**Background**

Contractors who wash solar arrays on roofs and in open fields lose output to dust, bird droppings and lime. Washing by hand means people on wet glass at height. They need a tracked cleaning robot with a brush that one operator steers by radio from a safe place, and that two people carry from row to row. Water comes from a hose that the robot pulls behind it.

**Goals**

- Wash 600 m² an hour, turns and overlaps included.
- Leave no standing water on the glass.
- Work on slopes of 15° wet and 20° dry, against a hose pull of 25 N.
- Cross 50 mm gaps between modules, 40 mm steps and module clamps that stand 10 mm proud.
- Stop by itself at the edge of an array, but not at a joint between modules.
- Run 3 hours on a charge.
- Never run over its own hose.

**Constraints**

- 200 robots a year.
- Mass at most 28 kg. Either side can be lifted by hand with 250 N.
- At most 1.2 m wide and 1.05 m long, not counting the hose and whatever guides it.
- 24 V supply; protection to IP65; outdoor use in sun and spray.
- Water inlet: half-inch garden quick coupling, up to 6 bar. Consumption at most 6 l/min at 3 bar.
- A safety rope is tied to the robot. Its anchor must take 1.7 kN if the robot falls.
- A lost radio link must stop the drives and hold the robot where it is.
- Wear parts can be changed with hand tools.

## Design

**What the slope asks for**

I size for 26 kg, or 255 N. On 15° the tracks must hold 255 × sin 15° + 25 N of hose = 91 N. On 20° they must hold 112 N.

The tracks don't carry the whole weight. The brush module, about 6 kg, rides on its bristles, and other sprung parts take some 38 N. That leaves about 158 N. With an assumed friction of 0.5, weight alone holds 76 N on 15°, which is too little.

Ballast is one answer. On 20° it would take about 30 kg more, far over the limit. Suction is the other. A cup acting at 98 mm across with 8 kPa pulls with 60 N. Two cups raise the hold to 136 N on 15° and 134 N on 20°. I choose suction.

**One brush in front, one blade behind**

At 0.25 m/s, 990 mm of bristles sweep 890 m² an hour, so a third of the time is free for turns and overlaps. A 600 mm brush would sweep only 540. A second brush module in place of the blade would bring the robot to about 30 kg, and would not wipe the glass. So a roller brush leads, and a 1040 mm EPDM blade trails behind and takes the water off.

**Tracks and their drives**

Each track is an endless T10 belt, 70 mm wide, with a rubber tread. Thirty-tooth wheels lay 300 mm a turn, so 50 rpm gives 0.25 m/s. Axles 400 mm apart and three rollers a side leave no span over 110 mm, so a 50 mm gap is bridged.

A 7 N m gear motor gives 7 / 0.0477 = 147 N of thrust per track. Climbing 20° takes 56 N per track. Turning on the spot adds about 0.5 × 278 N × 0.4 m / 4 / 0.4 m = 35 N. The remaining 56 N covers the drag of shoes and blade. Spring-applied brakes lock the tracks when power or radio fails.

Two 6 mm plates of 6061 carry each track, and turned tie bars space them 88 mm apart. The end bars fit reamed holes, which keep the wheel's outer bearing in line with the gearbox.

**Keeping vacuum over a joint**

One large cup would lose its seal at every gap. Two cups stand 190 mm apart, more than a 112 mm lip plus a 50 mm joint, so one holds while the other crosses. Each hangs on a rubber bellows from the tub. An acetal shoe with 40° ramps floats under it and rises 14 mm, enough for a 10 mm clamp. A soft EPDM lip inside the shoe does the sealing. Each cup has its own pump head, and a vacuum switch tells the controller whether it has drawn down. The switch closes at 5 kPa, where a cup pulls with only 38 N, so it must be set just below the vacuum I count on.

**A brush that finds its own height**

A fixed brush would lose the glass as its bristles wear, and would hit steps. The hood therefore turns on two arms and floats on its bristles. Its stops allow 4° down and 14° up, which is 13 mm down and 46 mm up at the brush. Two acetal skids with 35° ramps and 49 mm high toes lift it onto a step.

The roller is a 25 × 2 mm square tube with ten bought segments. Under the module's whole 59 N it sags 0.7 mm, against 5 mm of bristle bend. Its motor gives 2 N m at 300 rpm through a 1:1 T5 belt. The belt pulls with 2 / 0.0159 = 126 N, 18.5 mm from the gearbox face. The gearbox is ordered for 200 N at 15 mm, which by moment is 162 N there.

**Hose, water and rope**

A hose that trailed from the body would go under a track at the first turn. A swivelling boom on the lid ends 489 mm from its post, outside the tracks' corners at 346 mm. At its root, 25 N × 439 mm bends the 16 × 1.5 mm tube with 48 MPa. The post also tilts back by hand, up to 60°.

Water runs through the boom and a sealed swivel to eight nozzles of 0.6 l/min each at 3 bar.

The rope goes on the right handle, a 16 mm S355 rod. At mid-span, 1.7 kN would bend it with 129 MPa. A collar keeps the rope 20 mm from one leg, where it is 71 MPa.

**Seeing the edge**

Four ultrasonic sensors stand on the outer plates and not on the hood, whose angle changes. The front pair looks down 82 mm ahead of the idler axle: 50 mm of gap to ignore, and 32 mm to stop in. The rear pair looks down 71 mm behind the drive axle. That leaves only 21 mm to stop in after a gap, so the robot backs at 0.1 m/s. With the pair 50 mm closer in, it would have to stop at every joint.

**How the pieces are made**

At 200 a year, laser-cut plate, folded 5052 sheet and sawn slotted profile suit nearly the whole structure. They ask for flat outlines, one bend radius and fixings in slots. Axles, hubs and the swivel are turned, and the post's blocks are milled. Wheels are sawn from an extruded pulley section and bored at each end. Only bellows and lips, 400 of each a year, need rubber moulds. The red belt cover is printed in ASA, which bears the sun.

Motors, belts, bearings, brush segments, pump, battery, control enclosure, sensors and fittings are bought.

**Cables**

The control box has eight keyed sockets with one cable each. Where a cable serves several devices it ends in a potted distributor. The lid's cable has a loop and a plug, so the lid can be laid aside. The brush cable crosses to the hood in a free loop with an inline connector.

**Assembly and service**

The tub comes first, then each track unit from the inner plate outward. The track slides on before the outer wheel flanges and the outer plate. Control box, pump, cups and battery follow, then the lid with its post, the brush module and the squeegee.

With its wheel off, a track motor comes out from below, as its shaft passes down a slot in the inner plate. Brush segments slide off once the idle end plate is removed. Eight screws release the blade. The battery charges in place, through a socket under the lid's front edge.

**Check against the brief**

- 600 m²/h: met on paper, with 890 swept; turning time to be tested.
- No standing water: to be tested.
- 15° wet: 136 N against 91 N standing. Driving uphill adds the shoes' drag, about 0.2 × 2 × (79 N at the lip − 60 N on the tracks + 15 N of springs) = 14 N, which is still within the hold. On one cup, while a joint passes, it is 106 N against 101 N, so the friction must be about 0.47. To be tested.
- 20° dry: 134 N against 112 N standing. Driving uphill, the shoes' drag brings the load to 126 N, so dry glass must give a friction of about 0.47, and about 0.6 on one cup while a joint passes. To be tested. At 0.5 it slips there, with 104 N against 122 N, so the need is missed while a joint passes. The vacuum must go above 8 kPa, to be worked out with the tracks' thrust and the pump's flow.
- 50 mm gaps: met by geometry.
- 10 mm clamps: the shoes rise 14 mm and pass over them. A clamp more than about 28 mm long can lift both shoes at once for a moment. Weight alone then holds 76 N against 91 N on 15°, so on a slope such clamps are missed. The cups must stand 162 mm plus the longest clamp apart. The control box is in the way of the rear one's stems, so the tub must be laid out anew.
- 40 mm steps: the parts clear it, but a sharp edge meets the track 75° round from the bottom, where grip decides. To be tested wet. At a friction of 0.5 it stalls, as tan (75° − 27°) is 1.1, so the need is missed. The treads must get cross lugs that hook over the edge. Their height and pitch are to be worked out, and their grip on flat wet glass is to be tested too.
- Edge stop: room of 82 and 71 mm, of which a gap may take 50; braking to be tested. No stop at joints: met by geometry, ahead and backing.
- 3 hours: met on paper. A 12 Ah pack would give 288 Wh / 96 W = 3.0 h when new, with no reserve, so the pack has 18 Ah: aged to 80%, 346 Wh / 96 W = 3.6 h. The bay is too low for a case half as large again. Forty-two 18650 cells of 3 Ah, standing in five rows of up to nine, take about 95 × 171 × 65 mm and fit a case of 105 × 190 × 72 mm. Long climbs are to be tested.
- Hose kept clear: the boom holds it outside the tracks in a turn, but slack hose that lies ahead on the glass could still be run over. A sprung reel without a latch must therefore be supplied with the robot, to stand at the edge of the array and take in the slack. It isn't in the model yet. To be tested. Its pull and the hose's drag on the glass may together reach 25 N at the boom. How long a hose that allows is to be tested.
- 200 a year: met with these processes.
- Mass: about 26 kg by my tally, against 28. Lugs, altered cups and the pump's reserve battery will add to it, so it must be tallied again and the first robot weighed.
- 250 N on a handle: met, about 13 MPa at the legs.
- Size: met, about 1.06 m wide and 0.96 m long.
- 24 V: met. IP65: the bought electrical units are rated for it, but the drilled control box is to be tested in spray. Sun: ASA and EPDM bear it; the PP flap, the polyurethane tube and the other plastics that lie in the sun, such as the ABS inlet nipple, must be ordered in UV-stabilised grades.
- Water: met, with a half-inch quick-coupling nipple and 4.8 of 6 l/min at 3 bar; the 6 bar proof is to be tested.
- Rope, 1.7 kN: 71 MPa in the handle when it pulls straight out from the side. A pull along the side plate has a 38 mm lever on the legs and brings the nearer one to about 143 MPa, and its M8 screw to about 54 N m / 8 mm / 36.6 mm² = 184 MPa. A 12 mm rod would reach about 340 MPa, close to the steel's 355, and an M6 screw about 450, near its own limit. To be tested by a drop.
- Lost link: the run contact opens, the motors lose power and the brakes close, while suction stays on. Stopping is met by the circuit; holding on a slope rests on the grip above and is to be tested. If the battery itself fails, suction goes too, and on wet glass at 15° or dry glass at 20° the safety rope may have to hold the robot. The pump must therefore get a small reserve battery, whose holding time is to be worked out.
- Hand tools: met for brush, blade, tracks and lips; pressed-in bearings are changed together with their wheel or roller.

One weak spot is still open. A jammed brush can pull the belt with about 250 N, above the gearbox's side rating, until the operator stops it. The brush driver's current limit must come down from 7 A to about 3.6 A × 162 / 126 = 4.6 A, and the brush must be shown to start with that. With a stop key on the remote only, nobody beside the robot could stop it, so the lid carries a latching button in series with the run contact. Two of the eight cores in the lid's cable serve it.

Not yet in the model, and holding up release:

- cups and their vacuum, tub layout;
- hose reel, reserve battery for the pump, brush driver's current limit, UV-stabilised grades;
- treads.

design.py (build123d, millimetres) builds the pieces and their assembly, and ends with product, the parts list, where each made piece names the folder of its shop programs. Its other words: bodies: what moves as one, the first standing still; joins: how the copies of a body hold; joints: a tree, each at 0 in the pose drawn; stops: copies that meet at the end of a range; couples: gears, screws, belts and cables; rolls: how it runs on the floor; springs: their two ends; cables: drawn only; order: each copy with the way it comes from, and how far; show: about six seconds of the product at work; along: threaded on before the wire is fixed; yearly: how many are made in a year; spec: the ratings, loads, sizes and flows of such a product; drives: what moves each axis; tools: tool points with their payload. Part 1 of 5:

FILE: design.py
"""Tracked solar panel cleaning robot: roller brush in front, squeegee behind, hose boom on top.

Sizes are the robot's own: x runs forward to the brush, y to the left, z up from the glass, and the boom post stands
on the origin. The whole robot is then turned by HEADING, so that it drives along +y.
"""

import math

from build123d import *


HEADING = 90

# ---------------------------------------------------------------- standard sizes
PITCH = {3: 0.5, 4: 0.7, 5: 0.8, 6: 1.0, 8: 1.25, 10: 1.5}  # ISO metric coarse
CLEAR = {3: 3.4, 4: 4.5, 5: 5.5, 6: 6.6, 8: 9.0}  # ISO 273 medium
CAP_HEAD = {3: (5.5, 2.5), 4: (7, 3), 5: (8.5, 4), 6: (10, 5), 8: (13, 6)}  # ISO 4762: head, key
BUTTON_HEAD = {3: (5.7, 1.65, 2), 4: (7.6, 2.2, 2.5), 5: (9.5, 2.75, 3), 6: (10.5, 3.3, 4)}  # ISO 7380: head, height, key
CLINCH = {4: (7.9, 5.4), 5: (8.7, 6.4)}  # self-clinching nut: body, hole
G8, G8_PITCH, G8_CORE, G8_STUD, TAPER_GAP = 9.728, 0.907, 8.8, 5.5, 1  # ISO 228 G1/8; a taper stud, ISO 7 R1/8, is tight before its hexagon seats
G4, G4_PITCH, G4_CORE = 13.157, 1.337, 11.8  # ISO 228 G1/4
BIG_BEARING = (12, 28, 8, 17.1)  # 6001, sealed, stainless, C3: bore, outside, width, inner ring
SMALL_BEARING = (10, 22, 6, 13.8)  # 6900, likewise
CELL, SLOT_W, SLOT_LIP, SLOT_DEPTH, SLOT_ROOM, PROFILE_WEB, PROFILE_BORE = 20, 5.4, 1.8, 6.3, 11, 1.6, 4.2  # series 20 profile, slot 5
END_TAP = 14  # thread depth in the profiles' ends
SUNK_HEAD = (6.72, 1.86, 2)  # ISO 10642 M3: head, height, key
E_CLIP = (8, 16, 1)  # DIN 6799: groove, outside, thickness
LEAD_IN, SLIDING = 0.5, 0.02  # chamfer at seats and spigots; play of an inner ring that stands still
TIGHT, SEAT_TIGHT, ROLLER_TIGHT = 0.01, 0.015, 0.1  # a bearing's interference; more in the wheels and the acetal rollers, which turn and grow warm
SHEET, BEND_R = 2, 2  # tub, lid and brackets
PLATE = 6  # side plates and brush arms
PAD_T, PAD_FITTED = 6, 4  # closed-cell EPDM foam, free and squeezed
TIE_WASHER, LARGE_WASHER = (6.4, 12, 1.6), (4.3, 12, 1)  # ISO 7089 M6, ISO 7093 M4: bore, outside, thickness

# ---------------------------------------------------------------- tracks
TRACK_Y, TRACK_W, AXLE_X, AXLE_Z = 200, 70, 200, 54
T10, WHEEL_TEETH, T10_LAND = 10, 30, 0.92  # DIN 7721 T10: pitch, teeth, pitch line over the land
T10_TOOTH, T10_GROOVE = (5.3, 3.5, 2.5), (6.6, 3.9, 2.8)  # root, tip, height; mouth, floor, depth
WHEEL_R = WHEEL_TEETH * T10 / (2 * math.pi) - T10_LAND
WHEEL_W, RIM_IN, WHEEL_HUB, WHEEL_BORE, SPOKES, SPOKE_W = 72, 84, 35, 25, 6, 2
WHEEL_PCD, WHEEL_SCREWS, WHEEL_BOSS, WHEEL_TAP = 60, 3, 9, 9
FLANGE_D, FLANGE_T, FLANGE_BORE, FLANGE_WINDOW = 98, 1.5, 30, 16
HUB_D, HUB_FLANGE, HUB_PILOT, HUB_BODY, HUB_L = 70, 3, 9, 24, 26
KEY_W, KEY_L, KEY_OUT, KEYWAY_TOP = 4, 18, 1.5, 7.8  # DIN 6885 key 4 x 4
INNER_Y, OUTER_Y = 150, 250  # inner face of the inner plate, outer face of the outer plate
SPAN = OUTER_Y - INNER_Y - 2 * PLATE
WHEEL_GAP = (SPAN - WHEEL_W) / 2
HUB_Y = TRACK_Y - WHEEL_W / 2 - FLANGE_T - HUB_FLANGE
PLATE_LOW, PLATE_TOP, TAIL_LOW, TAIL_STEP, RAMP, EAR_TOP, EAR_X = 30, 78, 46, -175, 8, 105, (178, 238)  # the tails clear a 40 mm step
PRONG_X, BELLY_X, BELLY_Z, INNER_REAR, INNER_TOP = 226, 104, 17, -250, 86  # below the axle, the inner plate ends 4 mm inside the tread
WINDOW_X, WINDOW = (-70, 70), (100, 18)  # lighten the inner plates
TIE_X, TIE_Z, TIE_D, TIE_TAP = (-140, 0, 140), 58, 12, 16
TIE_SPIGOT, TIE_SPIGOT_L, TIE_PLAY = 9, 5.5, 0.02  # in reamed holes, the end bars keep the stub axle in line with the gearbox
FORK_W, FORK_END, JACK_L, AXLE_NECK, AXLE_THREAD, AXLE_SHOULDER = 10.2, 181, 30, 10, 12, 16  # 10 mm of take-up
AXLE_INSET = 0.5  # the idler axle's seats and necks end this short of the plates' faces, so that its nuts clamp
JACK_Y = (SPAN + PLATE) / 2 - AXLE_INSET  # from the track's middle: each jack screw crosses the middle of its neck
STUB_FLANGE, STUB_FLANGE_T, STUB_PCD, STUB_SCREWS, STUB_FLOAT = 38, 4, 28, 3, 0.6
ROLLER_X, ROLLER_D, ROLLER_W, ROLLER_BORE, ROLLER_SHOULDER = (-90, 0, 90), 36, 60, 18, 12.5  # width: over the bearings
ROLLER_PILOT, ROLLER_PILOT_L, ROLLER_FLATS, ROLLER_PLAY = 12, 5, 9, 0.2  # two flats key each axle in the inner plate, against its lock nut
ROLLER_L, ROLLER_WAY, ROLLER_FLANGE, ROLLER_FLARE, ROLLER_MOUTH = 80, 71, 45, 1.2, 28  # flared flanges guide the track's ground run
ROLLER_FLOAT = 0.4  # end play before the circlip, into which the acetal grows when it is warm and wet
ROLLER_Z = AXLE_Z - WHEEL_R + T10_TOOTH[2] + ROLLER_D / 2
HANDLE_SPAN, HANDLE_OUT, HANDLE_D, HANDLE_R, HANDLE_TAP = 122, 38, 16, 24, 12  # it also anchors the safety rope
COLLAR_X, COLLAR_D, COLLAR_W, COLLAR_SCREWS = -32, 30, 9, 23  # keeps the safety rope at the handle's end

# track gear motor: diameter, gearbox, motor, end cap, pilot, pilot height, bolt circle, screw
TRACK_MOTOR = dict(d=45, gearbox=44, can=78, cap=17, pilot=25, boss=3, pcd=35, screw=4)
MOTOR_RING, MOTOR_TAP, SHAFT_ROOT, GROMMET = 2, 8, 8, 3
TRACK_SHAFT, TRACK_SHAFT_SHOULDER, MOTOR_SLOT = 12, 15, 15.5  # with its wheel off, a motor drops out through the slot

# ---------------------------------------------------------------- tub and what stands in it
TUB_X, TUB_Z, TUB_SIDE, TUB_END = (-174, 172), 43, 72, 62
FLOOR = TUB_Z + SHEET
DRAINS = [(x, y) for x in (-40, 150) for y in (-136, 136)]
CROSS_AT = [(-239, 62), (185, 76)]  # cross members: x, z
BOX_X, BOX_SIZE, BOX_LID_H, BOX_WALL, BOX_R = -108, (120, 160, 90), 15, 3, 6  # stock enclosure
BOX_COLUMN, BOX_INSET, BOX_TAP, BOX_SEAT, BOX_BOSS = 12, 7, 10, 9, (7, 5)  # corner columns, the lid screws' seat, the board's bosses
BOX_SEAM, BOX_Y = FLOOR + BOX_SIZE[2] - BOX_LID_H, BOX_SIZE[1] / 2
BOX_CORNERS = [(i * (BOX_SIZE[0] / 2 - BOX_INSET), j * (BOX_Y - BOX_INSET)) for i in (-1, 1) for j in (-1, 1)]
SOCKET_X, SOCKET_Z = (-103, -76), (76, 102)  # four in each end: rear and front, signals below and power above
SOCKET_D, SOCKET_IN, SOCKET_FLANGE, SOCKET_NOSE = 16, 13, (22, 3), 9  # M16 x 1 at both ends
ANGLE_PLUG_D, ANGLE_PLUG_GRIP, ANGLE_PLUG_AXIS, ANGLE_PLUG_REACH = 20, 8, 45, 28  # axis: from the box
BOARD_W, BOARD_L, BOARD_T, BOARD_R, BOARD_HOLE = 110, 128, 1.6, 2, 3.2
BOARD_Z, BOARD_HOLES = FLOOR + BOX_WALL + BOX_BOSS[1], [(0, 0), *((i * 50, j * 59) for i in (-1, 1) for j in (-1, 1))]
HEADER_Y, RADIO_HEADER = (54, 36), (-36, -56)  # the board's headers for the lower and the upper sockets, and for the receiver
CHEEK_END, CHEEK_Y, CHEEK_FLANGE = 14, 131, 24
BATTERY_X, BATTERY_SIZE, BATTERY_PLUG = 68, (105, 190, 72), (75, 78, 11)  # plug: from the rear face, across, over the top
CHARGE_SOCKET, PAD_W = (70, 56, 18, 12), 10  # across, height, diameter, length
BATTERY_TOP = FLOOR + PAD_FITTED + BATTERY_SIZE[2]
STRAP_W, STRAP_FOOT, STRAP_SCREW = 40, 22, 15
STRAP_HALF = BATTERY_SIZE[0] / 2 + 0.8
PUMP_AT, PUMP_SIZE, PUMP_MOTOR, PUMP_SCREWS = (-7, -64), (36, 76, 40), (32, 46), 28  # upright, with a head at each end
PUMP_BARB, PUMP_SPOUT, PUMP_SPOUT_Y = (-11, 28), (4, 6, 5), -28  # the heads' intakes; their common exhaust, which drains through the tub
STRAINER_D, STRAINER_H, STRAINER_HEX, STRAINER_CAP, STRAINER_BOSS = 22, 44, (17, 6), 3, 10  # stands on its cup, and keeps grit out of valve, hose and pump
LIMITER_Z, LIMITER_D, LIMITER_L, LIMITER_STUD = 17, 10, 16, 5  # vacuum relief valve in the strainer's side
VALVE_Z, VALVE_D, VALVE_L = 34, 16, 28  # release valve above it
VACUUM_SWITCH_D, VACUUM_SWITCH_L = 14, 22  # on a stem of its own, through which no air is drawn
BARB, PLUG_L = (3, 5, 9), 30  # hose barbs: bore, outside, length
RECEIVER_AT, RECEIVER_SIZE, AERIAL = (-22, 98), (46, 26, 13), 55  # y and z on the box's rear wall

# ---------------------------------------------------------------- suction cups
# Two cups, each on its own pump head, stand further apart than a lip and a 50 mm joint are long: one holds while the other crosses.
CUP_X = (-55, 135)  # the front shoe's rim stays inside the tracks' outline, so that a step meets only its ramp
CUP_TRAVEL, CUP_DROP = 14, 6.5  # the shoes rise over frames and clamps, and sink when the tracks ride on them
CUP_DISC_D, CUP_DISC_T, CUP_FOLD_D, CUP_WALL, CUP_HEM, CUP_SQUEEZE = 106, 2, 96, 1, 3, 0.2  # fold: where its half round begins; hem: over the disc's rim
LIP_D, LIP_T, LIP_ANGLE, LIP_R, LIP_TIP = 112, 1, 35, 2, 4.5  # it slides on its knee, and its upturned tip rides over the modules' frames
LIP_PROUD = 1.5  # the lip is drawn free, just touching the glass; the springs bend it back until the shoe's land bears
SHOE_D, SHOE_BORE, SHOE_H, SHOE_LAND, SHOE_RAMP = 164, 70, 12, (132, 138), 40
SOLE_D, SOLE_T, SOLE_CLEAR, SOLE_EDGE, SOLE_RAMP = 94, 3, 0.5, 0.5, 30  # clear: over the land; edge: above its ramp
SOLE_PCD, SOLE_SCREWS, SOLE_PORT, SOLE_PORT_PCD = 78, 6, 8, 44
RING_D, RING_BORE, RING_T, RING_PCD, RING_SCREWS, RING_EAR = 129, 109, 3, 119, 6, 16
STEM_AHEAD, STEM_Y = 20, 14  # from the cup's middle: the stems come up before the box and before the battery
STEM_D, STEM_FLANGE, STEM_FLANGE_T, STEM_FOOT, STEM_NECK, STEM_RELIEF, STEM_TAP, STEM_NUT = 14, 20, 4, 6, 7, 1.5, 7.5, (17, 2.5)  # M14 x 1
STEM_Z, LIP_Z = TUB_Z - STEM_FLANGE_T, SOLE_CLEAR + SOLE_T  # the disc's top; the lip's root over the land
SHOE_TOP, SHOE_ROOF = LIP_PROUD + SHOE_H, LIP_Z + LIP_T - CUP_SQUEEZE
RING_Z = SHOE_TOP + CUP_WALL - CUP_SQUEEZE
GUIDE_Y, GUIDE_D, GUIDE_STEP, GUIDE_TAP = 88, 7, 9, 9  # two pins, loose in short bushes: the shoe can rock, but not turn or jam
GUIDE_BUSH, GUIDE_BUSH_FLANGE, GUIDE_BUSH_NOSE = (7.5, 9.5), (13, 1.5), 2  # bore, hole; across, thick; under the tub
SPRING_D, SPRING_WIRE, SPRING_COILS, SPRING_FREE, SPRING_Z = 12.5, 0.8, 8, 50, RING_Z + RING_T  # 0.28 N/mm: at the lower stop the pair still gives 10 N, and the bellows takes 6
SPRING_FITTED, GUIDE_TOP = TUB_Z - SPRING_Z, FLOOR + GUIDE_BUSH_FLANGE[1] + CUP_DROP

# ---------------------------------------------------------------- lid
LID_TOP, LID_FRONT, LID_CREASE, LID_REAR, LID_Y = 160, 201, -240, -262, 141
LID_SKIRT, LID_BEVEL, LID_REAR_SKIRT = 22, 32, 34  # depth, degrees, depth
LID_UNDER = LID_TOP - SHEET
PILLAR_AT, PILLAR_D, PILLAR_TAP = (-146, 107), 10, 14
CHEEK_SCREW_X, CHEEK_SCREW_Y = (-13, 118), 117
LAMP_AT, LAMP_D, LAMP_BASE, LAMP_DOME, LAMP_STEM, LAMP_STEM_L = (-213, -91), 50, 18, 22, 16, 16
STOP_AT, STOP_STEM_L, STOP_BASE, STOP_NECK, STOP_HEAD = (137, -75), 28, (36, 3), (18, 9), (30, 11)  # latching stop button, on a stem like the lamp's; it hangs down before the battery
GAUGE_X, GAUGE_RIM, GAUGE_CUT = -187, (29, 52), (26, 46)
SWITCH_X, SWITCH_RIM, SWITCH_CUT = -59, (42, 33), (37, 28)
PANEL_RIM, PANEL_DEPTH = 2, 22
LID_SLOT, LID_SLIT = (128, 22, 8), (-99, 96, 158, 2)  # x, length, width; x, y, length, width
DOUBLER = (64, 180, 4)

# ---------------------------------------------------------------- post and boom
FOOT = (40, 78, 5)
FOOT_TOP = LID_TOP + FOOT[2]
LUG_W, LUG_T, LUG_H, LUG_TOE, LUG_TOE_T, LUG_SCREW, LUG_SEAT = 24, 13, 28, 12, 4, (6.5, 32.5), (13.5, 9)
TRUNNION_W, TRUNNION_TOP, TILT_H, TILT_HOLE, TILT_RANGE, TRUNNION_HEEL = 26, 26, 11, 8.2, 60, 14  # heights from the tilt axis
TILT_RELIEF = (17, 0.5)
TILT_Z, TILT_WASHER = FOOT_TOP + TILT_H, (8.4, 13, 0.8)  # bore, outside, thickness
GALLERY_D, GALLERY_DEPTH, PORT_TAP = 17, 19, 9
OUTLET_FROM, OUTLET_ANGLE, OUTLET_REACH, OUTLET_FACE, OUTLET_TAP, OUTLET_DEPTH = 6, 30, 19, 18, 6.5, 13
UNION_THREAD, UNION_STUD, UNION_AF, UNION_HEX, UNION_D, UNION_NECK = 18, 7, 22, 11, 19, 15  # M18 x 1
UNION_Z = TILT_Z + TRUNNION_TOP
SPINDLE_D, SPINDLE_PLAY, SPINDLE_BORE, SPINDLE_TAIL, SPINDLE_HEAD, SPINDLE_HEAD_T, SPINDLE_NOSE = 13, 0.05, 5, 3.2, 22, 4, 14.5
SPINDLE_FLOAT = 0.2  # end play between the union and the clip
SEAL_GROOVE, SEAL_W, SEAL_AT = 9.6, 2, (3, 7)  # for O-rings 9 x 1.5, from the union's lower end
SEAL_BORE, SEAL_L, SEAL_LEAD_IN = 12, 10, 1  # narrower than the bearing, so that the O-rings pass its cross hole untouched
DRAG_Z, DRAG_L, DRAG_TIP = 6, 8, (3, 1.6)  # an M6 screw's nylon tip drags on the spindle with 1.2 N m; the boom's weight gives 0.7 at full tilt
HEAD_Z = UNION_Z + UNION_HEX + UNION_NECK + SPINDLE_HEAD_T
HEAD_PLATE_X, HEAD_PLATE_W, HEAD_PLATE_T = (-18, 52), 50, 5
SUPPORT_X, SUPPORT_T, SUPPORT_H, SUPPORT_BASE, SUPPORT_SCREWS, SUPPORT_BODY, SUPPORT_PINCH = 42, 16, 27, (48, 8), 38, (25, 44), (7, 39)  # SK16
BOOM_Z = HEAD_Z + HEAD_PLATE_T + SUPPORT_H
BOOM_ANGLE, BOOM_D, BOOM_WALL, BOOM_L, BOOM_MOUTH = 78, 16, 1.5, 455, 15
BOOM_ROOT = SUPPORT_X - SUPPORT_T / 2
TUBE_D, TUBE_BORE, TUBE_DROOP, TUBE_R, TUBE_FREE, COUPLING_GRIP = 12, 8, 16, 60, 190, 14
HOSE_D, FITTING_H, NOZZLE_H, VACUUM_D, CABLE_BEND = 10, 20, 13, 6, 3.05
BATTERY_LEAD_D, TRACK_LEAD_D, CABLE_D, TRUNK_D, SIGNAL_D, WIRES_D = 9, 7, 6, 5, 4, 3  # 2 x 2.5; 2 x 0.75 and 6 x 0.14; 2 x 0.75; 6 x 0.34, or for the lid 4 x 0.34 and 4 x 0.14; 2 to 4 x 0.34; 2 x 0.25 mm2, or loose cores
ELBOW_STUD, ELBOW = dict(thread=G4, long=7, flats=16, high=5.5, bore=8), dict(d=21, low=5.5, axis=17.5, reach=30, tube=TUBE_D, bore=8)

# ---------------------------------------------------------------- brush module
PIVOT, STOP_R, STOP_ANGLE, LIFT_RANGE = (224, 80), 28, 178, (-4, 14)  # the hood floats on its bristles, and sinks 13 mm after lower glass or as they wear
SLEEVE_D, SLEEVE_BORE, SLEEVE_L, SLEEVE_HEAD, SLEEVE_HEAD_T = 10, 6.2, 7.3, 16, 2.2
BUSH_D, BUSH_FLANGE, BUSH_FLANGE_T = 12, 18, 1
ARM_TAIL, ARM_NECK_X = 10, 262
ARM_Y = OUTER_Y + BUSH_FLANGE_T
HOOD_L, HOOD_X, HOOD_Z, HOOD_T, BEAM_CELLS = 1012, (318, 492), 117, 1.2, 3
BEAM_X, RAIL_X, RAIL_Z = HOOD_X[0] + CELL / 2, HOOD_X[1] - CELL / 2, HOOD_Z - CELL / 2
BEAM_Z = [RAIL_Z - k * CELL for k in range(BEAM_CELLS)]
BEAM_HOLE, BEAM_HOLE_Y = 5, (-342, -307, 307, 342)
HOOD_SCREWS = [(BEAM_X, s * y) for s in (1, -1) for y in (495, 385, 190)] + [(RAIL_X, s * y) for s in (1, -1) for y in (495, 180)]
BRACKET_WALL, BRACKET_RIB = 5, 2.5
ARM_BRACKET = dict(leg=38, width=40, rib=38, holes=[(26, -10), (26, 10)])
RAIL_BRACKET = dict(leg=58, width=20, rib=38, holes=[(20, 0), (48, 0)])
END_T, END_MARGIN, END_NOSE = 5, 2, 30
END_Y = HOOD_L / 2 + END_T
BRUSH_X, BRUSH_D, BRUSH_L, SEGMENTS = 412, 110, 1000, 10  # the bristles, 120 across when free, are drawn as the glass bends them, all round
BRUSH_Z = BRUSH_D / 2
SEGMENT_L, SEGMENT_HUB, TUFT_ROWS, TUFTS, TUFT_D = 99, 44, 8, 14, (6, 11)
SEGMENT_BORE = 25.4  # square; it slides along the core, which is stock tube as extruded
CUSHION_T = 8  # a foam ring at each end, squeezed to 6, takes up the segments' errors and growth
CORE, CORE_WALL, BRUSH_COLLAR, BRUSH_COLLAR_T, PIN_D, PIN_AT = 25, 2, 34, 2, 5, 8
SPIGOT_L, SPIGOT_D, SPIGOT_NOSE, SPIGOT_BORE = 50, 28, 19, (16, 34)  # the stubs' square spigots: over the corners, at the lead-in, and their lightening bore
SPIGOT_FLATS, CORE_FLOAT = CORE - 2 * CORE_WALL - 0.3, 2  # the core is bonded on the drive stub, and floats on the idle stub to take up the saw's errors
HOUSING_D, HOUSING_FLANGE, HOUSING_FLANGE_T, HOUSING_LIP, HOUSING_BORE, HOUSING_PCD, HOUSING_SCREWS = 33, 51, 3, 2, 23, 42, 3
BRUSH_MOTOR = dict(d=38, gearbox=46, can=76, cap=9, pilot=16, boss=2, pcd=30, screw=4)
BRUSH_SHAFT, BRUSH_SHAFT_FLAT, BRUSH_SHAFT_OUT = 8, 7, 31
T5, T5_LAND, T5_TOOTH, T5_GROOVE, T5_BACK = 5, 0.42, (2.65, 1.8, 1.2), (3.3, 1.9, 1.9), 1  # DIN 7721 T5
PULLEY_TEETH, PULLEY_HUB, PULLEY_HUB_L, PULLEY_FLANGE, PULLEY_FLANGE_T, PULLEY_FACE = 20, 23, 6, 36, 1.5, 12
PULLEY_R = PULLEY_TEETH * T5 / (2 * math.pi) - T5_LAND
PULLEY_L = PULLEY_HUB_L + 2 * PULLEY_FLANGE_T + PULLEY_FACE
PULLEY_Y = END_Y + HOUSING_FLANGE_T + HOUSING_LIP + 1  # their inner flanges: the hubs point outward, so that the belt pulls close to the bearings
BELT_W, BELT_C, BELT_ANGLE, BELT_TAKE_UP = 10, 125, 128, 2  # angle: from the brush to its motor
MOTOR_X = BRUSH_X + BELT_C * math.cos(math.radians(BELT_ANGLE))
MOTOR_Z = BRUSH_Z + BELT_C * math.sin(math.radians(BELT_ANGLE))
COVER_W, COVER_END, COVER_CORNER, COVER_HEEL = 58, 23, 18, (30, 46)  # end: past the motor; heel: along the belt and behind it
COVER_H, COVER_WALL, COVER_POSTS, COVER_POST_D, COVER_NOTCH = 30, 1.8, (45, 80), 10, (11, 3.3)
FLAP_T, FLAP_R, FLAP_KNEE, FLAP_ANGLE, FLAP_SKIRT = 1.5, 4, 98, 28, 62
FLAP_SCREWS, FLAP_PITCH, FLAP_SLOT, FLAP_WINDOW = 8, 140, 8, (40, 24)  # slots let it grow in the sun
GUARD_W, GUARD_T, GUARD_LOW, GUARD_SCREWS = 80, 2, 20, 50  # rubber aprons on the beam's front keep the brush's spray from the front edge sensors
BAR_AT, BAR_D, BAR_WALL, BAR_L, BAR_TAP = (481, 82), 16, 4, 930, (8.5, 10)  # stock tube; tapped and drilled depth of its ports
NOZZLES, NOZZLE_PITCH = 8, 125  # they point down, and each fan is 170 wide on the glass ahead of the bristles
SKID_Y, SKID_T, SKID_BACK, SKID_FRONT, SKID_CLEAR = 250, 10, 11, 7, 62  # two skids carry the bar; walls behind the rail and before the bar; radius round the brush
SKID_HEEL, SKID_ANGLE, SKID_TOE = (471, 18), 35, 49  # a 40 mm step lifts the hood by this ramp, with a push of 60 N
BAR_INLET_Y = -110  # off centre, so that the hose has slack for the boom's tilt
BAR_ELBOW_STUD, BAR_ELBOW = dict(thread=G8, long=G8_STUD, flats=14, high=4, bore=6), dict(d=18, low=3, axis=24, reach=25, tube=HOSE_D, bore=6)
NOZZLE_Y = [(k - (NOZZLES - 1) / 2) * NOZZLE_PITCH for k in range(NOZZLES)]
FLAP_SCREW_Y = [(k - (FLAP_SCREWS - 1) / 2) * FLAP_PITCH for k in range(FLAP_SCREWS)]
CONNECTOR_D, CONNECTOR_L, CONNECTOR_Y, CONNECTOR_CLIP, CABLE_CLIP_Y = 20, 92, -64, 22, (18, 250)
LEAD_CLIP, BRUSH_LEAD_Y = (-232, 80), -125
CLIP_T, CLIP_W, CLIP_REACH = 1.5, 10, 6  # reach: from the bundle's side to the screw

# ---------------------------------------------------------------- squeegee
SQUEEGEE_L, SQUEEGEE_X, SQUEEGEE_Z = 1040, -348, 76
BLADE_T, BLADE_R, BLADE_ANGLE, BLADE_TAIL = 4, 52, 72, 37  # a flat strip, drawn as the glass bends it with 8 N
STRIP_L, STRIP_T, STRIP_SCREWS, STRIP_PITCH, STRIP_HOLE, STRIP_HOLE_AT = 500, 1.5, 4, 160, 9, -38
STRIP_Y = (SQUEEGEE_L - STRIP_L) / 2
BLADE_SCREW_Y = [s * STRIP_Y + (k - (STRIP_SCREWS - 1) / 2) * STRIP_PITCH for s in (1, -1) for k in range(STRIP_SCREWS)]

# ---------------------------------------------------------------- edge sensors
# The rear ones stand 16 mm before the blade's edge when backing has folded it under, and 71 behind the axle: the robot backs at 0.1 m/s, ignores 50 mm of gap, and then stops in 7 mm.
SENSOR_SIZE, SENSOR_FACE, SENSOR_SCREWS, SENSOR_LEAD = (16, 14, 30), 10, (10, 24), 14  # screws and lead: over the face
SENSOR_AT, SENSOR_Y = [(282, 62), (-271, TAIL_LOW)], [OUTER_Y - PLATE - SENSOR_SIZE[1] / 2, OUTER_Y + SENSOR_SIZE[1] / 2]  # front, inside the plate; rear, outside it
HORN_X, HORN_TOP = 292, 94  # the outer plates reach forward inside the brush arms
FRONT_CLIP, REAR_CLIP_Y = (220, 68), 200  # hold their leads, on the inner plates and under the squeegee rail

# ---------------------------------------------------------------- distributors
# Each plug of the box takes one cable. Where that serves several things it ends in a potted block, and their own leads are plugged into this.
LEAD_PLUG, LID_PLUG = dict(thread=8, long=6, d=10, high=22), dict(thread=12, long=8, d=15, high=38)  # IEC 61076 M8 x 1 and M12 x 1
BLOCK_SEAT, BLOCK_PITCH, BLOCK_INSET = 4.5, 14, 6  # under the screws' heads; from socket to socket; screws from the ends
SPLITTER_SIZE, SPLITTER_GLAND = (14, 36, 12), 10  # on each cross member, for two edge sensors
SUCTION_BLOCK_AT, SUCTION_BLOCK_SIZE = (0, 66), (28, 64, 12)  # in the tub
LID_BLOCK_AT, LID_BLOCK_SIZE = (0, -63), (28, 52, 16)  # under the doubler

SIDES = (1, -1)  # left, right
UP, DOWN, AHEAD, BACK, LEFT, RIGHT = (0, 0, 1), (0, 0, -1), (1, 0, 0), (-1, 0, 0), (0, 1, 0), (0, -1, 0)
ON = (Align.CENTER, Align.CENTER, Align.MIN)
UNDER = (Align.CENTER, Align.CENTER, Align.MAX)


# ---------------------------------------------------------------- sketches and places that several pieces share
def polar(radius, degrees, about=(0, 0)):
    return about[0] + radius * math.cos(math.radians(degrees)), about[1] + radius * math.sin(math.radians(degrees))


def ring(diameter, count, start=0, about=(0, 0)):
    """Points on a bolt circle."""
    return [polar(diameter / 2, start + k * 360 / count, about) for k in range(count)]


def at(x, y, z, way=UP, along=None):
    """A place whose z points one way, and whose x points along another."""
    return Plane((x, y, z), x_dir=along or (LEFT if way in (AHEAD, BACK) else AHEAD), z_dir=way).location


def outward(side, x, y, z, sense=1):
    """A place on the left or right side, facing away from the robot's middle (or toward it)."""
    return at(x, side * y, z, (0, side * sense, 0))


def stepped(steps, lead_in, sense, start):
    """One side of a turned section from (diameter, length) steps; corners that stand out are chamfered, those of grooves are not."""
    radii, z, points = [d / 2 for d, _ in steps], start, []
    beside = [-sense * math.inf, *radii, -sense * math.inf]
    groove = [False, *(length <= 3 and sense * (beside[k] - r) > 0 < sense * (beside[k + 2] - r) for k, (r, (_, length)) in enumerate(zip(radii, steps))), False]
    for k, (r, (_, length)) in enumerate(zip(radii, steps)):
        low, high = (lead_in if r and length > 2 * lead_in and sense * (r - beside[j]) >= 1.4 * lead_in and not groove[j] else 0 for j in (k, k + 2))
        points += [(r - sense * low, z), (r, z + low), (r, z + length - high), (r - sense * high, z + length)]
        z += length
    return list(dict.fromkeys((round(r, 6), round(z, 6)) for r, z in points))


def turned(outside, inside=None, lead_in=LEAD_IN, start=0):
    """Half the section of a turned piece along z: its outside and its bore, each as (diameter, length) steps."""
    inside = inside if isinstance(inside, list) else [(inside or 0, sum(length for _, length in outside))]
    with BuildSketch(Plane.XZ) as section:
        Polygon(*stepped(outside, lead_in, 1, start), *stepped(inside, lead_in, -1, start)[::-1], align=None)
    return section.sketch


def tapped_hole(d, depth, pitch=None, core=None, drilled=None):
    """A blind tapped hole that goes down from the origin, with its pilot and the drill's point."""
    pitch = pitch or PITCH[d]
    core, drilled = core or d - pitch, drilled or depth + 3 * pitch
    with BuildPart() as hole:
        with BuildSketch(Plane.XZ):
            Polygon((0, -drilled - 0.3 * core), (core / 2, -drilled), (core / 2, -depth), (d / 2, -depth), (d / 2, 0), (0, 0), align=None)
        revolve(axis=Axis.Z)
    return hole.part


def bent(plane, line, t=SHEET, r=BEND_R):
    """The section of a bent sheet that lies left of a polyline, with inside radius r."""
    corners = [Vector(p) for p in line]
    ways = [(b - a).normalized() for a, b in zip(corners, corners[1:])]
    left = [Vector(-w.Y, w.X) for w in ways]
    far = [p + (m + n) * (t / (1 + m.dot(n))) for p, m, n in zip(corners, left[:1] + left, left + left[-1:])]
    with BuildSketch(plane) as section:
        Polygon(*corners, *far[::-1], align=None)
        for p, q, a, b in zip(corners[1:], far[1:], ways, ways[1:]):
            inner, outer = (q, p) if a.cross(b).Z > 0 else (p, q)
            fillet(section.vertices().sort_by_distance(outer)[0], r + t)
            fillet(section.vertices().sort_by_distance(inner)[0], r)
    return section.sketch


def slotted_profile(cells=1):
    """Series 20 profile, 20 wide and so many cells high."""
    half, web = CELL / 2, PROFILE_WEB / math.sqrt(2)
    side = [(half + 1, SLOT_W / 2), (half - SLOT_LIP, SLOT_W / 2), (half - SLOT_LIP, SLOT_ROOM / 2), (SLOT_ROOM / 2 + web, SLOT_ROOM / 2), (half - SLOT_DEPTH, half - SLOT_DEPTH - web)]
    slot = [(u, -v) for u, v in side] + side[::-1]
    core, wall = half - SLOT_DEPTH, half - SLOT_LIP
    void = [(core - web, core - half), (wall - web, wall - half), (wall - web, half - wall), (core - web, half - core)]
    centres = [(k - (cells - 1) / 2) * CELL for k in range(cells)]
    with BuildSketch() as section:
        RectangleRounded(CELL, CELL * cells, 1.5)
        for y in centres:
            with Locations((0, y)):
                Circle(PROFILE_BORE / 2, mode=Mode.SUBTRACT)
                for turn in [0, 180] + [90] * (y == centres[-1]) + [270] * (y == centres[0]):
                    Polygon(*slot[::-1], align=None, rotation=turn, mode=Mode.SUBTRACT)
        for y in centres[1:]:
            with Locations((0, y - half)):
                Polygon(*void, *[(-u, -v) for u, v in void], align=None, mode=Mode.SUBTRACT)
    return section.sketch


def toothed_disc(radius, teeth, groove):
    """A timing pulley's section, with one groove on +y."""
    mouth, floor, depth = groove
    with BuildSketch() as disc:
        Circle(radius)
        with PolarLocations(radius, teeth, 90):
            Polygon((-depth, -floor / 2), (0, -mouth / 2), (0, mouth / 2), (-depth, floor / 2), align=None, mode=Mode.SUBTRACT)
    return disc.sketch


def toothed_loop(centres, teeth, pitch, land, tooth, back):
    """An endless timing belt round two like pulleys on the x axis; back is its outer radius."""
    r, (root, tip, height) = teeth * pitch / (2 * math.pi), tooth
    half = centres + math.pi * r

    def point(s, depth):
        sense, s = (1, s % half) if s % (2 * half) < half else (-1, s % half)
        turn, reach = max(s - centres, 0) / r, r - land - depth
        return sense * (min(s, centres) - centres / 2 + reach * math.sin(turn)), sense * reach * math.cos(turn)

    flanks = [(-root / 2, -0.05), (-tip / 2, height), (tip / 2, height), (root / 2, -0.05)]
    with BuildSketch() as loop:
        SlotCenterToCenter(centres, 2 * back)
        Polygon(*[point(k * pitch + u, depth) for k in range(round(2 * half / pitch)) for u, depth in flanks][::-1], align=None, mode=Mode.SUBTRACT)
    return loop.sketch


def tangent_point(radius, point, sense):
    """Where a line from a point touches a circle round the origin."""
    return polar(radius, math.degrees(math.atan2(point[1], point[0]) + sense * math.acos(radius / math.hypot(*point))))


def cover_outline(inset=0):
    """The belt cover's outline; the brush is at the origin, its motor on +x. Its lower end is round, so that it catches on no step."""
    half, end = COVER_W / 2, BELT_C + COVER_END
    touch = tangent_point(half, COVER_HEEL, 1)
    with BuildSketch() as outline:
        with BuildLine():
            FilletPolyline((0, -half), (end - COVER_CORNER, -half), (end, COVER_CORNER - half), (end, half - COVER_CORNER), (end - COVER_CORNER, half), COVER_HEEL, touch, radius=5)
            ThreePointArc(touch, (-half, 0), (0, -half))
        make_face()
        if inset:
            offset(amount=-inset)
    return outline.sketch


def end_plate_outline():
    """Both hood end plates; the brush is at the origin."""
    rear, front, top = HOOD_X[0] - END_MARGIN - BRUSH_X, HOOD_X[1] + END_MARGIN - BRUSH_X, HOOD_Z + HOOD_T - BRUSH_Z
    low, tip = (rear, BEAM_Z[-1] - CELL / 2 - END_MARGIN - BRUSH_Z), (front, RAIL_Z - CELL / 2 - END_MARGIN - BRUSH_Z)
    touch = tangent_point(END_NOSE, low, 1), tangent_point(END_NOSE, tip, -1)
    with BuildSketch() as outline:
        with BuildLine():
            FilletPolyline(touch[1], tip, (front, top), (rear, top), low, touch[0], radius=3)
            ThreePointArc(touch[0], (0, -END_NOSE), touch[1])
        make_face()
    return outline.sketch


TAIL_X = SQUEEGEE_X + CELL / 2
STOP_PIN = polar(STOP_R, STOP_ANGLE, PIVOT)
TIES = [(x, TIE_Z) for x in TIE_X]
TIE_HOLES = ((TIES[::2], TIE_SPIGOT), (TIES[1:2], TIE_SPIGOT + 0.4))  # the middle bar locates nothing
HANDLE_HOLES = [(s * HANDLE_SPAN / 2, TIE_Z) for s in SIDES]
STUB_HOLES = ring(STUB_PCD, STUB_SCREWS, 0, (-AXLE_X, AXLE_Z))
TAIL_HOLES = [(TAIL_X + u, SQUEEGEE_Z) for u, _ in RAIL_BRACKET["holes"]]
MOTOR_HOLES = ring(TRACK_MOTOR["pcd"], 4, 45, (-AXLE_X, AXLE_Z))
ROLLERS = [(x, ROLLER_Z) for x in ROLLER_X]
WHEEL_HOLES = ring(WHEEL_PCD, WHEEL_SCREWS)
ARM_HOLES = [(HOOD_X[0] - u, (BEAM_Z[1] + BEAM_Z[2]) / 2 + v) for u, v in ARM_BRACKET["holes"]]
END_HOLES = [(BEAM_X, z) for z in BEAM_Z] + [(RAIL_X, RAIL_Z)]
HOUSING_HOLES = ring(HOUSING_PCD, HOUSING_SCREWS)
COVER_HOLES = [polar(u, BELT_ANGLE) for u in COVER_POSTS]
BRUSH_MOTOR_HOLES = ring(BRUSH_MOTOR["pcd"], 4, BELT_ANGLE + 45, polar(BELT_C, BELT_ANGLE))
SOCKETS = [(side, column, row) for row in (0, 1) for side in SIDES for column in (0, 1)]
BOX_FEET = [(BOX_X + x, y) for x, y in BOX_CORNERS]
PILLARS = [(PILLAR_AT[0], s * PILLAR_AT[1]) for s in SIDES]
CHEEK_HOLES = [(x, s * CHEEK_SCREW_Y) for s in SIDES for x in CHEEK_SCREW_X]
STRAP_HOLES = [(BATTERY_X + i * (STRAP_HALF + STRAP_SCREW), 0) for i in SIDES]
GUIDES, STEMS, STEM_X = [(0, s * GUIDE_Y) for s in SIDES], [(STEM_AHEAD, s * STEM_Y) for s in SIDES], [x + STEM_AHEAD for x in CUP_X]
GUIDE_AT, STEM_AT = ([(centre + x, y) for centre in CUP_X for x, y in pair] for pair in (GUIDES, STEMS))
RING_HOLES, VENT_HOLES, SOLE_HOLES = ring(RING_PCD, RING_SCREWS), ring(RING_PCD, RING_SCREWS, 180 / RING_SCREWS), ring(SOLE_PCD, SOLE_SCREWS)
PUMP_HOLES = [(PUMP_AT[0], PUMP_AT[1] + i * PUMP_SCREWS / 2) for i in SIDES]
SUCTION_BLOCK_HOLES, LID_BLOCK_HOLES = ([(x, y + i * (size[1] / 2 - BLOCK_INSET)) for i in SIDES] for (x, y), size in ((SUCTION_BLOCK_AT, SUCTION_BLOCK_SIZE), (LID_BLOCK_AT, LID_BLOCK_SIZE)))
SENSOR_HOLES = [[(x, z + up) for up in SENSOR_SCREWS] for x, z in SENSOR_AT]
POST_HOLES = [(i * LUG_SCREW[0], s * LUG_SCREW[1]) for s in SIDES for i in SIDES]
SUPPORT_HOLES = [(SUPPORT_X, s * SUPPORT_SCREWS / 2) for s in SIDES]
CLIP_Y = (CONNECTOR_Y + CONNECTOR_CLIP, *CABLE_CLIP_Y)
OUTLET = polar(OUTLET_REACH, OUTLET_ANGLE, (0, OUTLET_FROM))
OUTLET_WAY = (polar(1, OUTLET_ANGLE)[0], 0, polar(1, OUTLET_ANGLE)[1])


# ---------------------------------------------------------------- track units
def make_outer_plate():
    tail_top = SQUEEGEE_Z + CELL / 2
    with BuildPart() as plate:
        with BuildSketch() as outline:
            Polygon((TAIL_X, SQUEEGEE_Z - CELL), (TAIL_X + CELL, TAIL_LOW), (-AXLE_X - 3.5 * RAMP, TAIL_LOW), (-AXLE_X - 2 * RAMP, PLATE_LOW), (PRONG_X - RAMP, PLATE_LOW), (PRONG_X, PLATE_LOW + RAMP),
                    (PRONG_X, AXLE_Z), (EAR_X[1], AXLE_Z + CELL / 2), (HORN_X, AXLE_Z + CELL / 2), (HORN_X, HORN_TOP), (HORN_X - CELL, HORN_TOP), (EAR_X[1], PIVOT[1] + RAMP), (EAR_X[1], EAR_TOP),
                    (EAR_X[0] + RAMP, EAR_TOP), (EAR_X[0], PLATE_TOP), (TAIL_STEP + RAMP, PLATE_TOP), (TAIL_STEP, tail_top), (TAIL_X, tail_top), align=None)
            fillet(outline.vertices(), 4)
            with Locations((FORK_END, AXLE_Z)):
                Rectangle(EAR_X[1] - FORK_END, FORK_W, align=(Align.MIN, Align.CENTER), mode=Mode.SUBTRACT)  # fork for the idler axle
        extrude(amount=PLATE / 2, both=True)
        for holes, d in (*TIE_HOLES, (HANDLE_HOLES, CLEAR[8]), (STUB_HOLES, CLEAR[4]), ([(-AXLE_X, AXLE_Z)], BIG_BEARING[0]), (TAIL_HOLES, 5), ([PIVOT, STOP_PIN], 6), (sum(SENSOR_HOLES, []), 3)):
            with Locations(*holes):
                Hole(d / 2)
    return plate.part


def double_d(play=0):
    """A roller axle's pilot."""
    with BuildSketch() as pilot:
        Circle((ROLLER_PILOT + play) / 2)
        Rectangle(2 * ROLLER_PILOT, ROLLER_FLATS + play, mode=Mode.INTERSECT)
    return pilot.sketch


def make_inner_plate(pilot=TRACK_MOTOR["pilot"]):
    ramp, front = PLATE_LOW - BELLY_Z, CROSS_AT[1][0]
    with BuildPart() as plate:
        with BuildSketch() as outline:
            Polygon((INNER_REAR, AXLE_Z), (INNER_REAR + ramp, PLATE_LOW), (-BELLY_X - ramp, PLATE_LOW), (-BELLY_X, BELLY_Z), (BELLY_X, BELLY_Z), (BELLY_X + ramp, PLATE_LOW), (PRONG_X, PLATE_LOW), (PRONG_X, PLATE_TOP - ramp / 2), (front + ramp, INNER_TOP),
                    (front - ramp, INNER_TOP), (front - 2 * ramp, PLATE_TOP), (TAIL_STEP, PLATE_TOP), (TAIL_STEP - ramp, INNER_TOP), (INNER_REAR + ramp, INNER_TOP), (INNER_REAR, INNER_TOP - ramp), align=None)
            fillet(outline.vertices(), 4)
            with Locations((FORK_END, AXLE_Z)):
                Rectangle(EAR_X[1] - FORK_END, FORK_W, align=(Align.MIN, Align.CENTER), mode=Mode.SUBTRACT)
            with Locations(*[(x, TIE_Z) for x in WINDOW_X]):
                SlotOverall(*WINDOW, mode=Mode.SUBTRACT)
            with Locations(*ROLLERS):
                add(double_d(ROLLER_PLAY), mode=Mode.SUBTRACT)
            with Locations((-AXLE_X, AXLE_Z)):
                Circle(pilot / 2, mode=Mode.SUBTRACT)
                Rectangle(MOTOR_SLOT, AXLE_Z, align=(Align.CENTER, Align.MAX), mode=Mode.SUBTRACT)
        extrude(amount=PLATE / 2, both=True)
        for holes, d in (*TIE_HOLES, (CROSS_AT, CLEAR[5]), (MOTOR_HOLES, CLEAR[4]), ([LEAD_CLIP, FRONT_CLIP], 4)):
            with Locations(*holes):
                Hole(d / 2)
    return plate.part


def make_tie_bar():
    spigot = (TIE_SPIGOT - TIE_PLAY, TIE_SPIGOT_L)
    with BuildPart() as bar:
        revolve(turned([spigot, (TIE_D, SPAN), spigot], lead_in=0.3, start=-TIE_SPIGOT_L), Axis.Z)
        with Locations(at(0, 0, SPAN + TIE_SPIGOT_L), at(0, 0, -TIE_SPIGOT_L, DOWN)):
            add(tapped_hole(6, TIE_TAP), mode=Mode.SUBTRACT)
    return bar.part


def make_cross_member():
    with BuildPart() as member:
        extrude(slotted_profile(), INNER_Y, both=True)
        with Locations(at(0, 0, INNER_Y), at(0, 0, -INNER_Y, DOWN)):
            Cylinder(5 / 2, END_TAP, align=UNDER, mode=Mode.SUBTRACT)
    return member.part


def wheel_section():
    with BuildSketch() as voids:
        Circle(RIM_IN / 2)
        Circle(WHEEL_HUB / 2, mode=Mode.SUBTRACT)
        with PolarLocations(WHEEL_PCD / 2, SPOKES):
            Rectangle(WHEEL_PCD / 2, SPOKE_W, mode=Mode.SUBTRACT)
            Circle(WHEEL_BOSS / 2, mode=Mode.SUBTRACT)
        fillet(voids.vertices(), 2)
    with BuildSketch() as section:
        add(toothed_disc(WHEEL_R, WHEEL_TEETH, T10_GROOVE))
        add(voids.sketch, mode=Mode.SUBTRACT)
        Circle(WHEEL_BORE / 2, mode=Mode.SUBTRACT)
    return section.sketch


def make_wheel():
    """Drive wheel and idler alike: a length of spoked T10 pulley section with a 6001 seat in each end."""
    _, seat, width, _ = BIG_BEARING
    with BuildPart() as wheel:
        extrude(wheel_section(), WHEEL_W / 2, both=True)
        for end in (at(0, 0, WHEEL_W / 2), at(0, 0, -WHEEL_W / 2, DOWN)):
            with Locations(end):
                Cylinder((seat - SEAT_TIGHT) / 2, width, align=UNDER, mode=Mode.SUBTRACT)
                Cone((seat - SEAT_TIGHT) / 2, seat / 2 + LEAD_IN, LEAD_IN, align=UNDER, mode=Mode.SUBTRACT)
                with Locations(*WHEEL_HOLES):
                    add(tapped_hole(4, WHEEL_TAP), mode=Mode.SUBTRACT)
    return wheel.part


def make_wheel_flange():
    with BuildPart() as flange:
        with BuildSketch():
            Circle(FLANGE_D / 2)
            Circle(FLANGE_BORE / 2, mode=Mode.SUBTRACT)
            with Locations(*WHEEL_HOLES):
                Circle(CLEAR[4] / 2, mode=Mode.SUBTRACT)
            with PolarLocations(WHEEL_PCD / 2, SPOKES, 180 / SPOKES):
                Circle(FLANGE_WINDOW / 2, mode=Mode.SUBTRACT)  # water drains from the spokes
        extrude(amount=FLANGE_T)
    return flange.part


def make_drive_hub():
    with BuildPart() as hub:
        revolve(turned([(HUB_D, HUB_FLANGE), (BIG_BEARING[1] - 0.06, HUB_PILOT), (HUB_BODY, HUB_L - HUB_FLANGE - HUB_PILOT)], TRACK_SHAFT), Axis.Z)
        Box(KEYWAY_TOP, KEY_W, HUB_L, align=(Align.MIN, Align.CENTER, Align.MIN), mode=Mode.SUBTRACT)  # DIN 6885 keyway
        with Locations(*WHEEL_HOLES):
            Hole(CLEAR[4] / 2)
    return hub.part


def make_stub_axle():
    """Slides into the drive wheel's outer bearing, so the gearbox alone locates the wheel; z = 0 lies on the outer plate's inner face."""
    bore, _, width, _ = BIG_BEARING
    with BuildPart() as stub:
        revolve(turned([(bore - 0.03, PLATE), (STUB_FLANGE, STUB_FLANGE_T), (AXLE_SHOULDER, WHEEL_GAP - STUB_FLANGE_T - STUB_FLOAT), (bore - SLIDING, STUB_FLOAT + width + 1)], start=-PLATE), Axis.Z)
        with Locations(*ring(STUB_PCD, STUB_SCREWS)):
            Hole(4 / 2)
    return stub.part


def make_idler_axle():
    bore, _, width, _ = BIG_BEARING
    end = [(8, AXLE_THREAD - 2), (6.4, 2.5), (AXLE_NECK, PLATE), (bore, WHEEL_GAP + width - AXLE_INSET)]  # thread, relief, neck in the fork, seat
    steps = end + [(AXLE_SHOULDER, WHEEL_W - 2 * width)] + end[::-1]
    with BuildPart() as axle:
        revolve(turned(steps, start=-sum(length for _, length in steps) / 2), Axis.Z)
        with Locations(*[at(0, 0, s * JACK_Y, AHEAD) for s in SIDES]):
            Cylinder(4 / 2, AXLE_SHOULDER, mode=Mode.SUBTRACT)  # for the jack screws
    return axle.part


def make_idler_spacer():
    with BuildPart() as spacer:
        revolve(turned([(AXLE_SHOULDER, WHEEL_GAP)], BIG_BEARING[0] + 0.1, 0.3), Axis.Z)
    return spacer.part


def make_road_roller():
    _, seat, width, _ = SMALL_BEARING
    end = [(ROLLER_MOUTH, (ROLLER_L - ROLLER_W) / 2), (seat - ROLLER_TIGHT, width)]
    flank = [(ROLLER_D / 2, ROLLER_WAY / 2), (ROLLER_FLANGE / 2, ROLLER_WAY / 2 + ROLLER_FLARE)]
    with BuildPart() as roller:
        revolve(turned([(ROLLER_FLANGE, ROLLER_L)], [*end, (ROLLER_BORE, ROLLER_W - 2 * width), *end[::-1]], start=-ROLLER_L / 2), Axis.Z)
        with BuildSketch(Plane.XZ):
            Polygon(*[(r, -z) for r, z in flank], *flank[::-1], align=None)  # the track's way
        revolve(axis=Axis.Z, mode=Mode.SUBTRACT)
    return roller.part

def make_roller_axle():
    """z = 0 lies on the inner plate's outer face; the groove takes a DIN 471 circlip 10."""
    journal, stand_off = SMALL_BEARING[0] - SLIDING, (SPAN - ROLLER_W) / 2
    end = [(8, AXLE_THREAD), (6.4, 2.5), (ROLLER_PILOT, ROLLER_PILOT_L)]
    steps = [*end, (AXLE_SHOULDER, stand_off - 3), (ROLLER_SHOULDER, 3), (journal, ROLLER_W + ROLLER_FLOAT), (9.6, 1.1), (journal, 2.1)]
    with BuildPart() as axle:
        revolve(turned(steps, start=-sum(length for _, length in end)), Axis.Z)
        with PolarLocations(ROLLER_FLATS / 2, 2, 90):
            Box(ROLLER_PILOT, ROLLER_PILOT, ROLLER_PILOT_L, align=(Align.MIN, Align.CENTER, Align.MAX), mode=Mode.SUBTRACT)
    return axle.part


def make_handle():
    half = HANDLE_SPAN / 2
    with BuildPart() as handle:
        with BuildLine(Plane.XZ):
            FilletPolyline((-half, 0), (-half, HANDLE_OUT), (half, HANDLE_OUT), (half, 0), radius=HANDLE_R)
        with BuildSketch(Plane((-half, 0, 0))):
            Circle(HANDLE_D / 2)
        sweep()
        with Locations(at(-half, 0, 0, DOWN), at(half, 0, 0, DOWN)):
            add(tapped_hole(8, HANDLE_TAP), mode=Mode.SUBTRACT)
    return handle.part


# ---------------------------------------------------------------- tub, board, battery bay, lid
def make_tub():
    (rear, front), notch = TUB_X, SHEET + BEND_R + 1
    side, end = TUB_SIDE - TUB_Z, TUB_END - TUB_Z
    with BuildPart() as tub:
        extrude(bent(Plane.YZ.offset(rear + notch), [(-INNER_Y, side), (-INNER_Y, 0), (INNER_Y, 0), (INNER_Y, side)]), front - rear - 2 * notch, dir=AHEAD)
        extrude(bent(Plane.XZ, [(rear, end), (rear, 0), (front, 0), (front, end)]), INNER_Y - notch, both=True)
        for holes, d in ((BOX_FEET + PUMP_HOLES, CLEAR[4]), (PILLARS + CHEEK_HOLES, CLEAR[5]), (STRAP_HOLES, CLINCH[5][1]), (SUCTION_BLOCK_HOLES, CLINCH[4][1]),
                         ([*DRAINS, (PUMP_AT[0], PUMP_AT[1] + PUMP_SPOUT_Y)], 8), (STEM_AT, STEM_D + 0.3), (GUIDE_AT, GUIDE_BUSH[1])):
            with Locations(*holes):
                Hole(d / 2)
        with Locations(*[at(x, 0, TIE_Z - TUB_Z, LEFT) for x in TIE_X]):
            Hole(CLEAR[6] / 2)
    return tub.part


def make_board():
    with BuildPart() as board:
        with BuildSketch():
            RectangleRounded(BOARD_W, BOARD_L, BOARD_R)
        extrude(amount=BOARD_T)
        with Locations(*BOARD_HOLES):
            Hole(BOARD_HOLE / 2)
    return board.part


def make_battery_cheek():
    """Side wall of the battery bay, which carries the lid; the origin lies midway between its foot screws."""
    high, wall, span = LID_UNDER - FLOOR, CHEEK_Y - CHEEK_SCREW_Y, CHEEK_SCREW_X[1] - CHEEK_SCREW_X[0]
    with BuildPart() as cheek:
        extrude(bent(Plane.YZ, [(wall - CHEEK_FLANGE, 0), (wall, 0), (wall, high), (wall - CHEEK_FLANGE, high)]), span / 2 + CHEEK_END, both=True)
        fillet(cheek.edges().filter_by(Axis.Z).group_by(Axis.Y)[0], 4)
        with GridLocations(span, 0, 2, 1):
            Hole(CLINCH[5][1] / 2)
    return cheek.part


def make_battery_pad():
    """A frame that presses the battery up against its strap with some 250 N."""
    with BuildPart() as pad:
        with BuildSketch():
            RectangleRounded(BATTERY_SIZE[0] - PAD_W, BATTERY_SIZE[1] - PAD_W, 6)
            RectangleRounded(BATTERY_SIZE[0] - 3 * PAD_W, BATTERY_SIZE[1] - 3 * PAD_W, 3, mode=Mode.SUBTRACT)
        extrude(amount=PAD_T)
    return pad.part


def make_battery_strap():
    high, toe = BATTERY_TOP - FLOOR, STRAP_HALF + STRAP_FOOT
    with BuildPart() as strap:
        extrude(bent(Plane.XZ, [(-toe, 0), (-STRAP_HALF, 0), (-STRAP_HALF, high), (STRAP_HALF, high), (STRAP_HALF, 0), (toe, 0)]), STRAP_W / 2, both=True)
        fillet([e for e in strap.edges().filter_by(Axis.Z) if abs(e.center().X) > toe - 1], 4)
        with GridLocations(2 * (STRAP_HALF + STRAP_SCREW), 0, 2, 1):
            Hole(CLEAR[5] / 2)
    return strap.part


def make_lid_pillar():
    with BuildPart() as pillar:
        revolve(turned([(PILLAR_D, LID_UNDER - FLOOR)]), Axis.Z)
        with Locations(at(0, 0, LID_UNDER - FLOOR), at(0, 0, 0, DOWN)):
            add(tapped_hole(5, PILLAR_TAP), mode=Mode.SUBTRACT)
    return pillar.part


def make_lid():
    """z = 0 lies on its top."""
    notch, drop = SHEET + BEND_R + 1, (LID_CREASE - LID_REAR) * math.tan(math.radians(LID_BEVEL))
    with BuildPart() as lid:
        extrude(bent(Plane.XZ, [(LID_CREASE + 3, 0), (LID_CREASE, 0), (LID_REAR, -drop), (LID_REAR, -LID_REAR_SKIRT)]), LID_Y, both=True)
        extrude(bent(Plane.XZ, [(LID_FRONT, -LID_SKIRT), (LID_FRONT, 0), (LID_CREASE + 3, 0)]), LID_Y - notch, both=True)
        extrude(bent(Plane.YZ.offset(LID_CREASE + notch), [(LID_Y, -LID_SKIRT), (LID_Y, 0), (-LID_Y, 0), (-LID_Y, -LID_SKIRT)]), LID_FRONT - LID_CREASE - 2 * notch, dir=AHEAD)
        with BuildSketch():
            for holes, d in ((PILLARS + CHEEK_HOLES, CLEAR[5]), (POST_HOLES, CLEAR[4]), ([LAMP_AT, STOP_AT], LAMP_STEM + 0.3)):
                with Locations(*holes):
                    Circle(d / 2)
            for x, cut in ((GAUGE_X, GAUGE_CUT), (SWITCH_X, SWITCH_CUT)):
                with Locations((x, 0)):
                    RectangleRounded(*cut, 0.6)
            with Locations((LID_SLOT[0], 0)):
                SlotOverall(*LID_SLOT[1:], rotation=90)
            with Locations(LID_SLIT[:2]):
                SlotOverall(*LID_SLIT[2:])
        extrude(amount=-SHEET, mode=Mode.SUBTRACT)
    return lid.part


def make_doubler():
    with BuildPart() as doubler:
        with BuildSketch():
            RectangleRounded(*DOUBLER[:2], 8)
        extrude(amount=DOUBLER[2])
        with Locations(*POST_HOLES, *LID_BLOCK_HOLES):
            Hole(4 / 2)
    return doubler.part


# ---------------------------------------------------------------- suction cups
def make_cup():
    """A bellows with one half-round inward fold, which vacuum only stretches and which rolls as the shoe moves; its hem is bonded round the disc, and its flange lies on the shoe."""
    rim, fold, under = CUP_DISC_D / 2, CUP_FOLD_D / 2, STEM_Z - CUP_DISC_T
    middle, radius = (under + SHOE_TOP) / 2, (under - SHOE_TOP) / 2
    with BuildPart() as cup:
        with BuildSketch(Plane.XZ):
            with BuildLine():
                Polyline((fold, SHOE_TOP), (RING_D / 2, SHOE_TOP), (RING_D / 2, SHOE_TOP + CUP_WALL), (fold, SHOE_TOP + CUP_WALL))
                ThreePointArc((fold, SHOE_TOP + CUP_WALL), (fold - radius + CUP_WALL, middle), (fold, under - CUP_WALL))
                Polyline((fold, under - CUP_WALL), (rim + CUP_WALL, under - CUP_WALL), (rim + CUP_WALL, STEM_Z + CUP_WALL), (rim - CUP_HEM, STEM_Z + CUP_WALL), (rim - CUP_HEM, STEM_Z), (rim, STEM_Z), (rim, under), (fold, under))
                ThreePointArc((fold, under), (fold - radius, middle), (fold, SHOE_TOP))
            make_face()
        revolve(axis=Axis.Z)
        with Locations(*RING_HOLES, *VENT_HOLES):
            Hole(CLEAR[3] / 2)
    return cup.part


def lip_line():
    """The lip's underside from its root to its tip; z = 0 lies on the shoe's land."""
    knee = (LIP_D / 2, -LIP_PROUD - (LIP_R + LIP_T) * (1 / math.cos(math.radians(LIP_ANGLE)) - 1))
    return [(SHOE_BORE / 2, LIP_Z), (knee[0] - (LIP_Z - knee[1]) / math.tan(math.radians(LIP_ANGLE)), LIP_Z), knee, polar(LIP_TIP, LIP_ANGLE, knee)]


def make_cup_lip():
    """The vacuum presses it on with 11 N, so that it closes round grit and follows the glass. Its root lies low, so that friction can't tuck it under."""
    with BuildPart() as lip:
        revolve(bent(Plane.XZ, lip_line(), LIP_T, LIP_R), Axis.Z)
        with Locations(*SOLE_HOLES):
            Hole(CLEAR[3] / 2)
    return lip.part


def make_cup_shoe():
    """Slides on its land, and shields the lip. The ramps outside and inside lift it over frames and 10 mm clamps, whichever way the robot drives; the vents keep air behind the lip."""
    (inner, outer), rise = (d / 2 for d in SHOE_LAND), math.tan(math.radians(SHOE_RAMP))
    with BuildPart() as shoe:
        with BuildSketch(Plane.XZ):
            Polygon((inner, 0), (outer, 0), (SHOE_D / 2, (SHOE_D / 2 - outer) * rise), (SHOE_D / 2, SHOE_H), (SHOE_BORE / 2, SHOE_H), (SHOE_BORE / 2, SHOE_ROOF), (inner - SHOE_ROOF / rise, SHOE_ROOF), align=None)
        revolve(axis=Axis.Z)
        for holes, d in ((RING_HOLES + SOLE_HOLES, 3), (VENT_HOLES, CLEAR[3])):
            with Locations(*holes):
                Hole(d / 2)
    return shoe.part
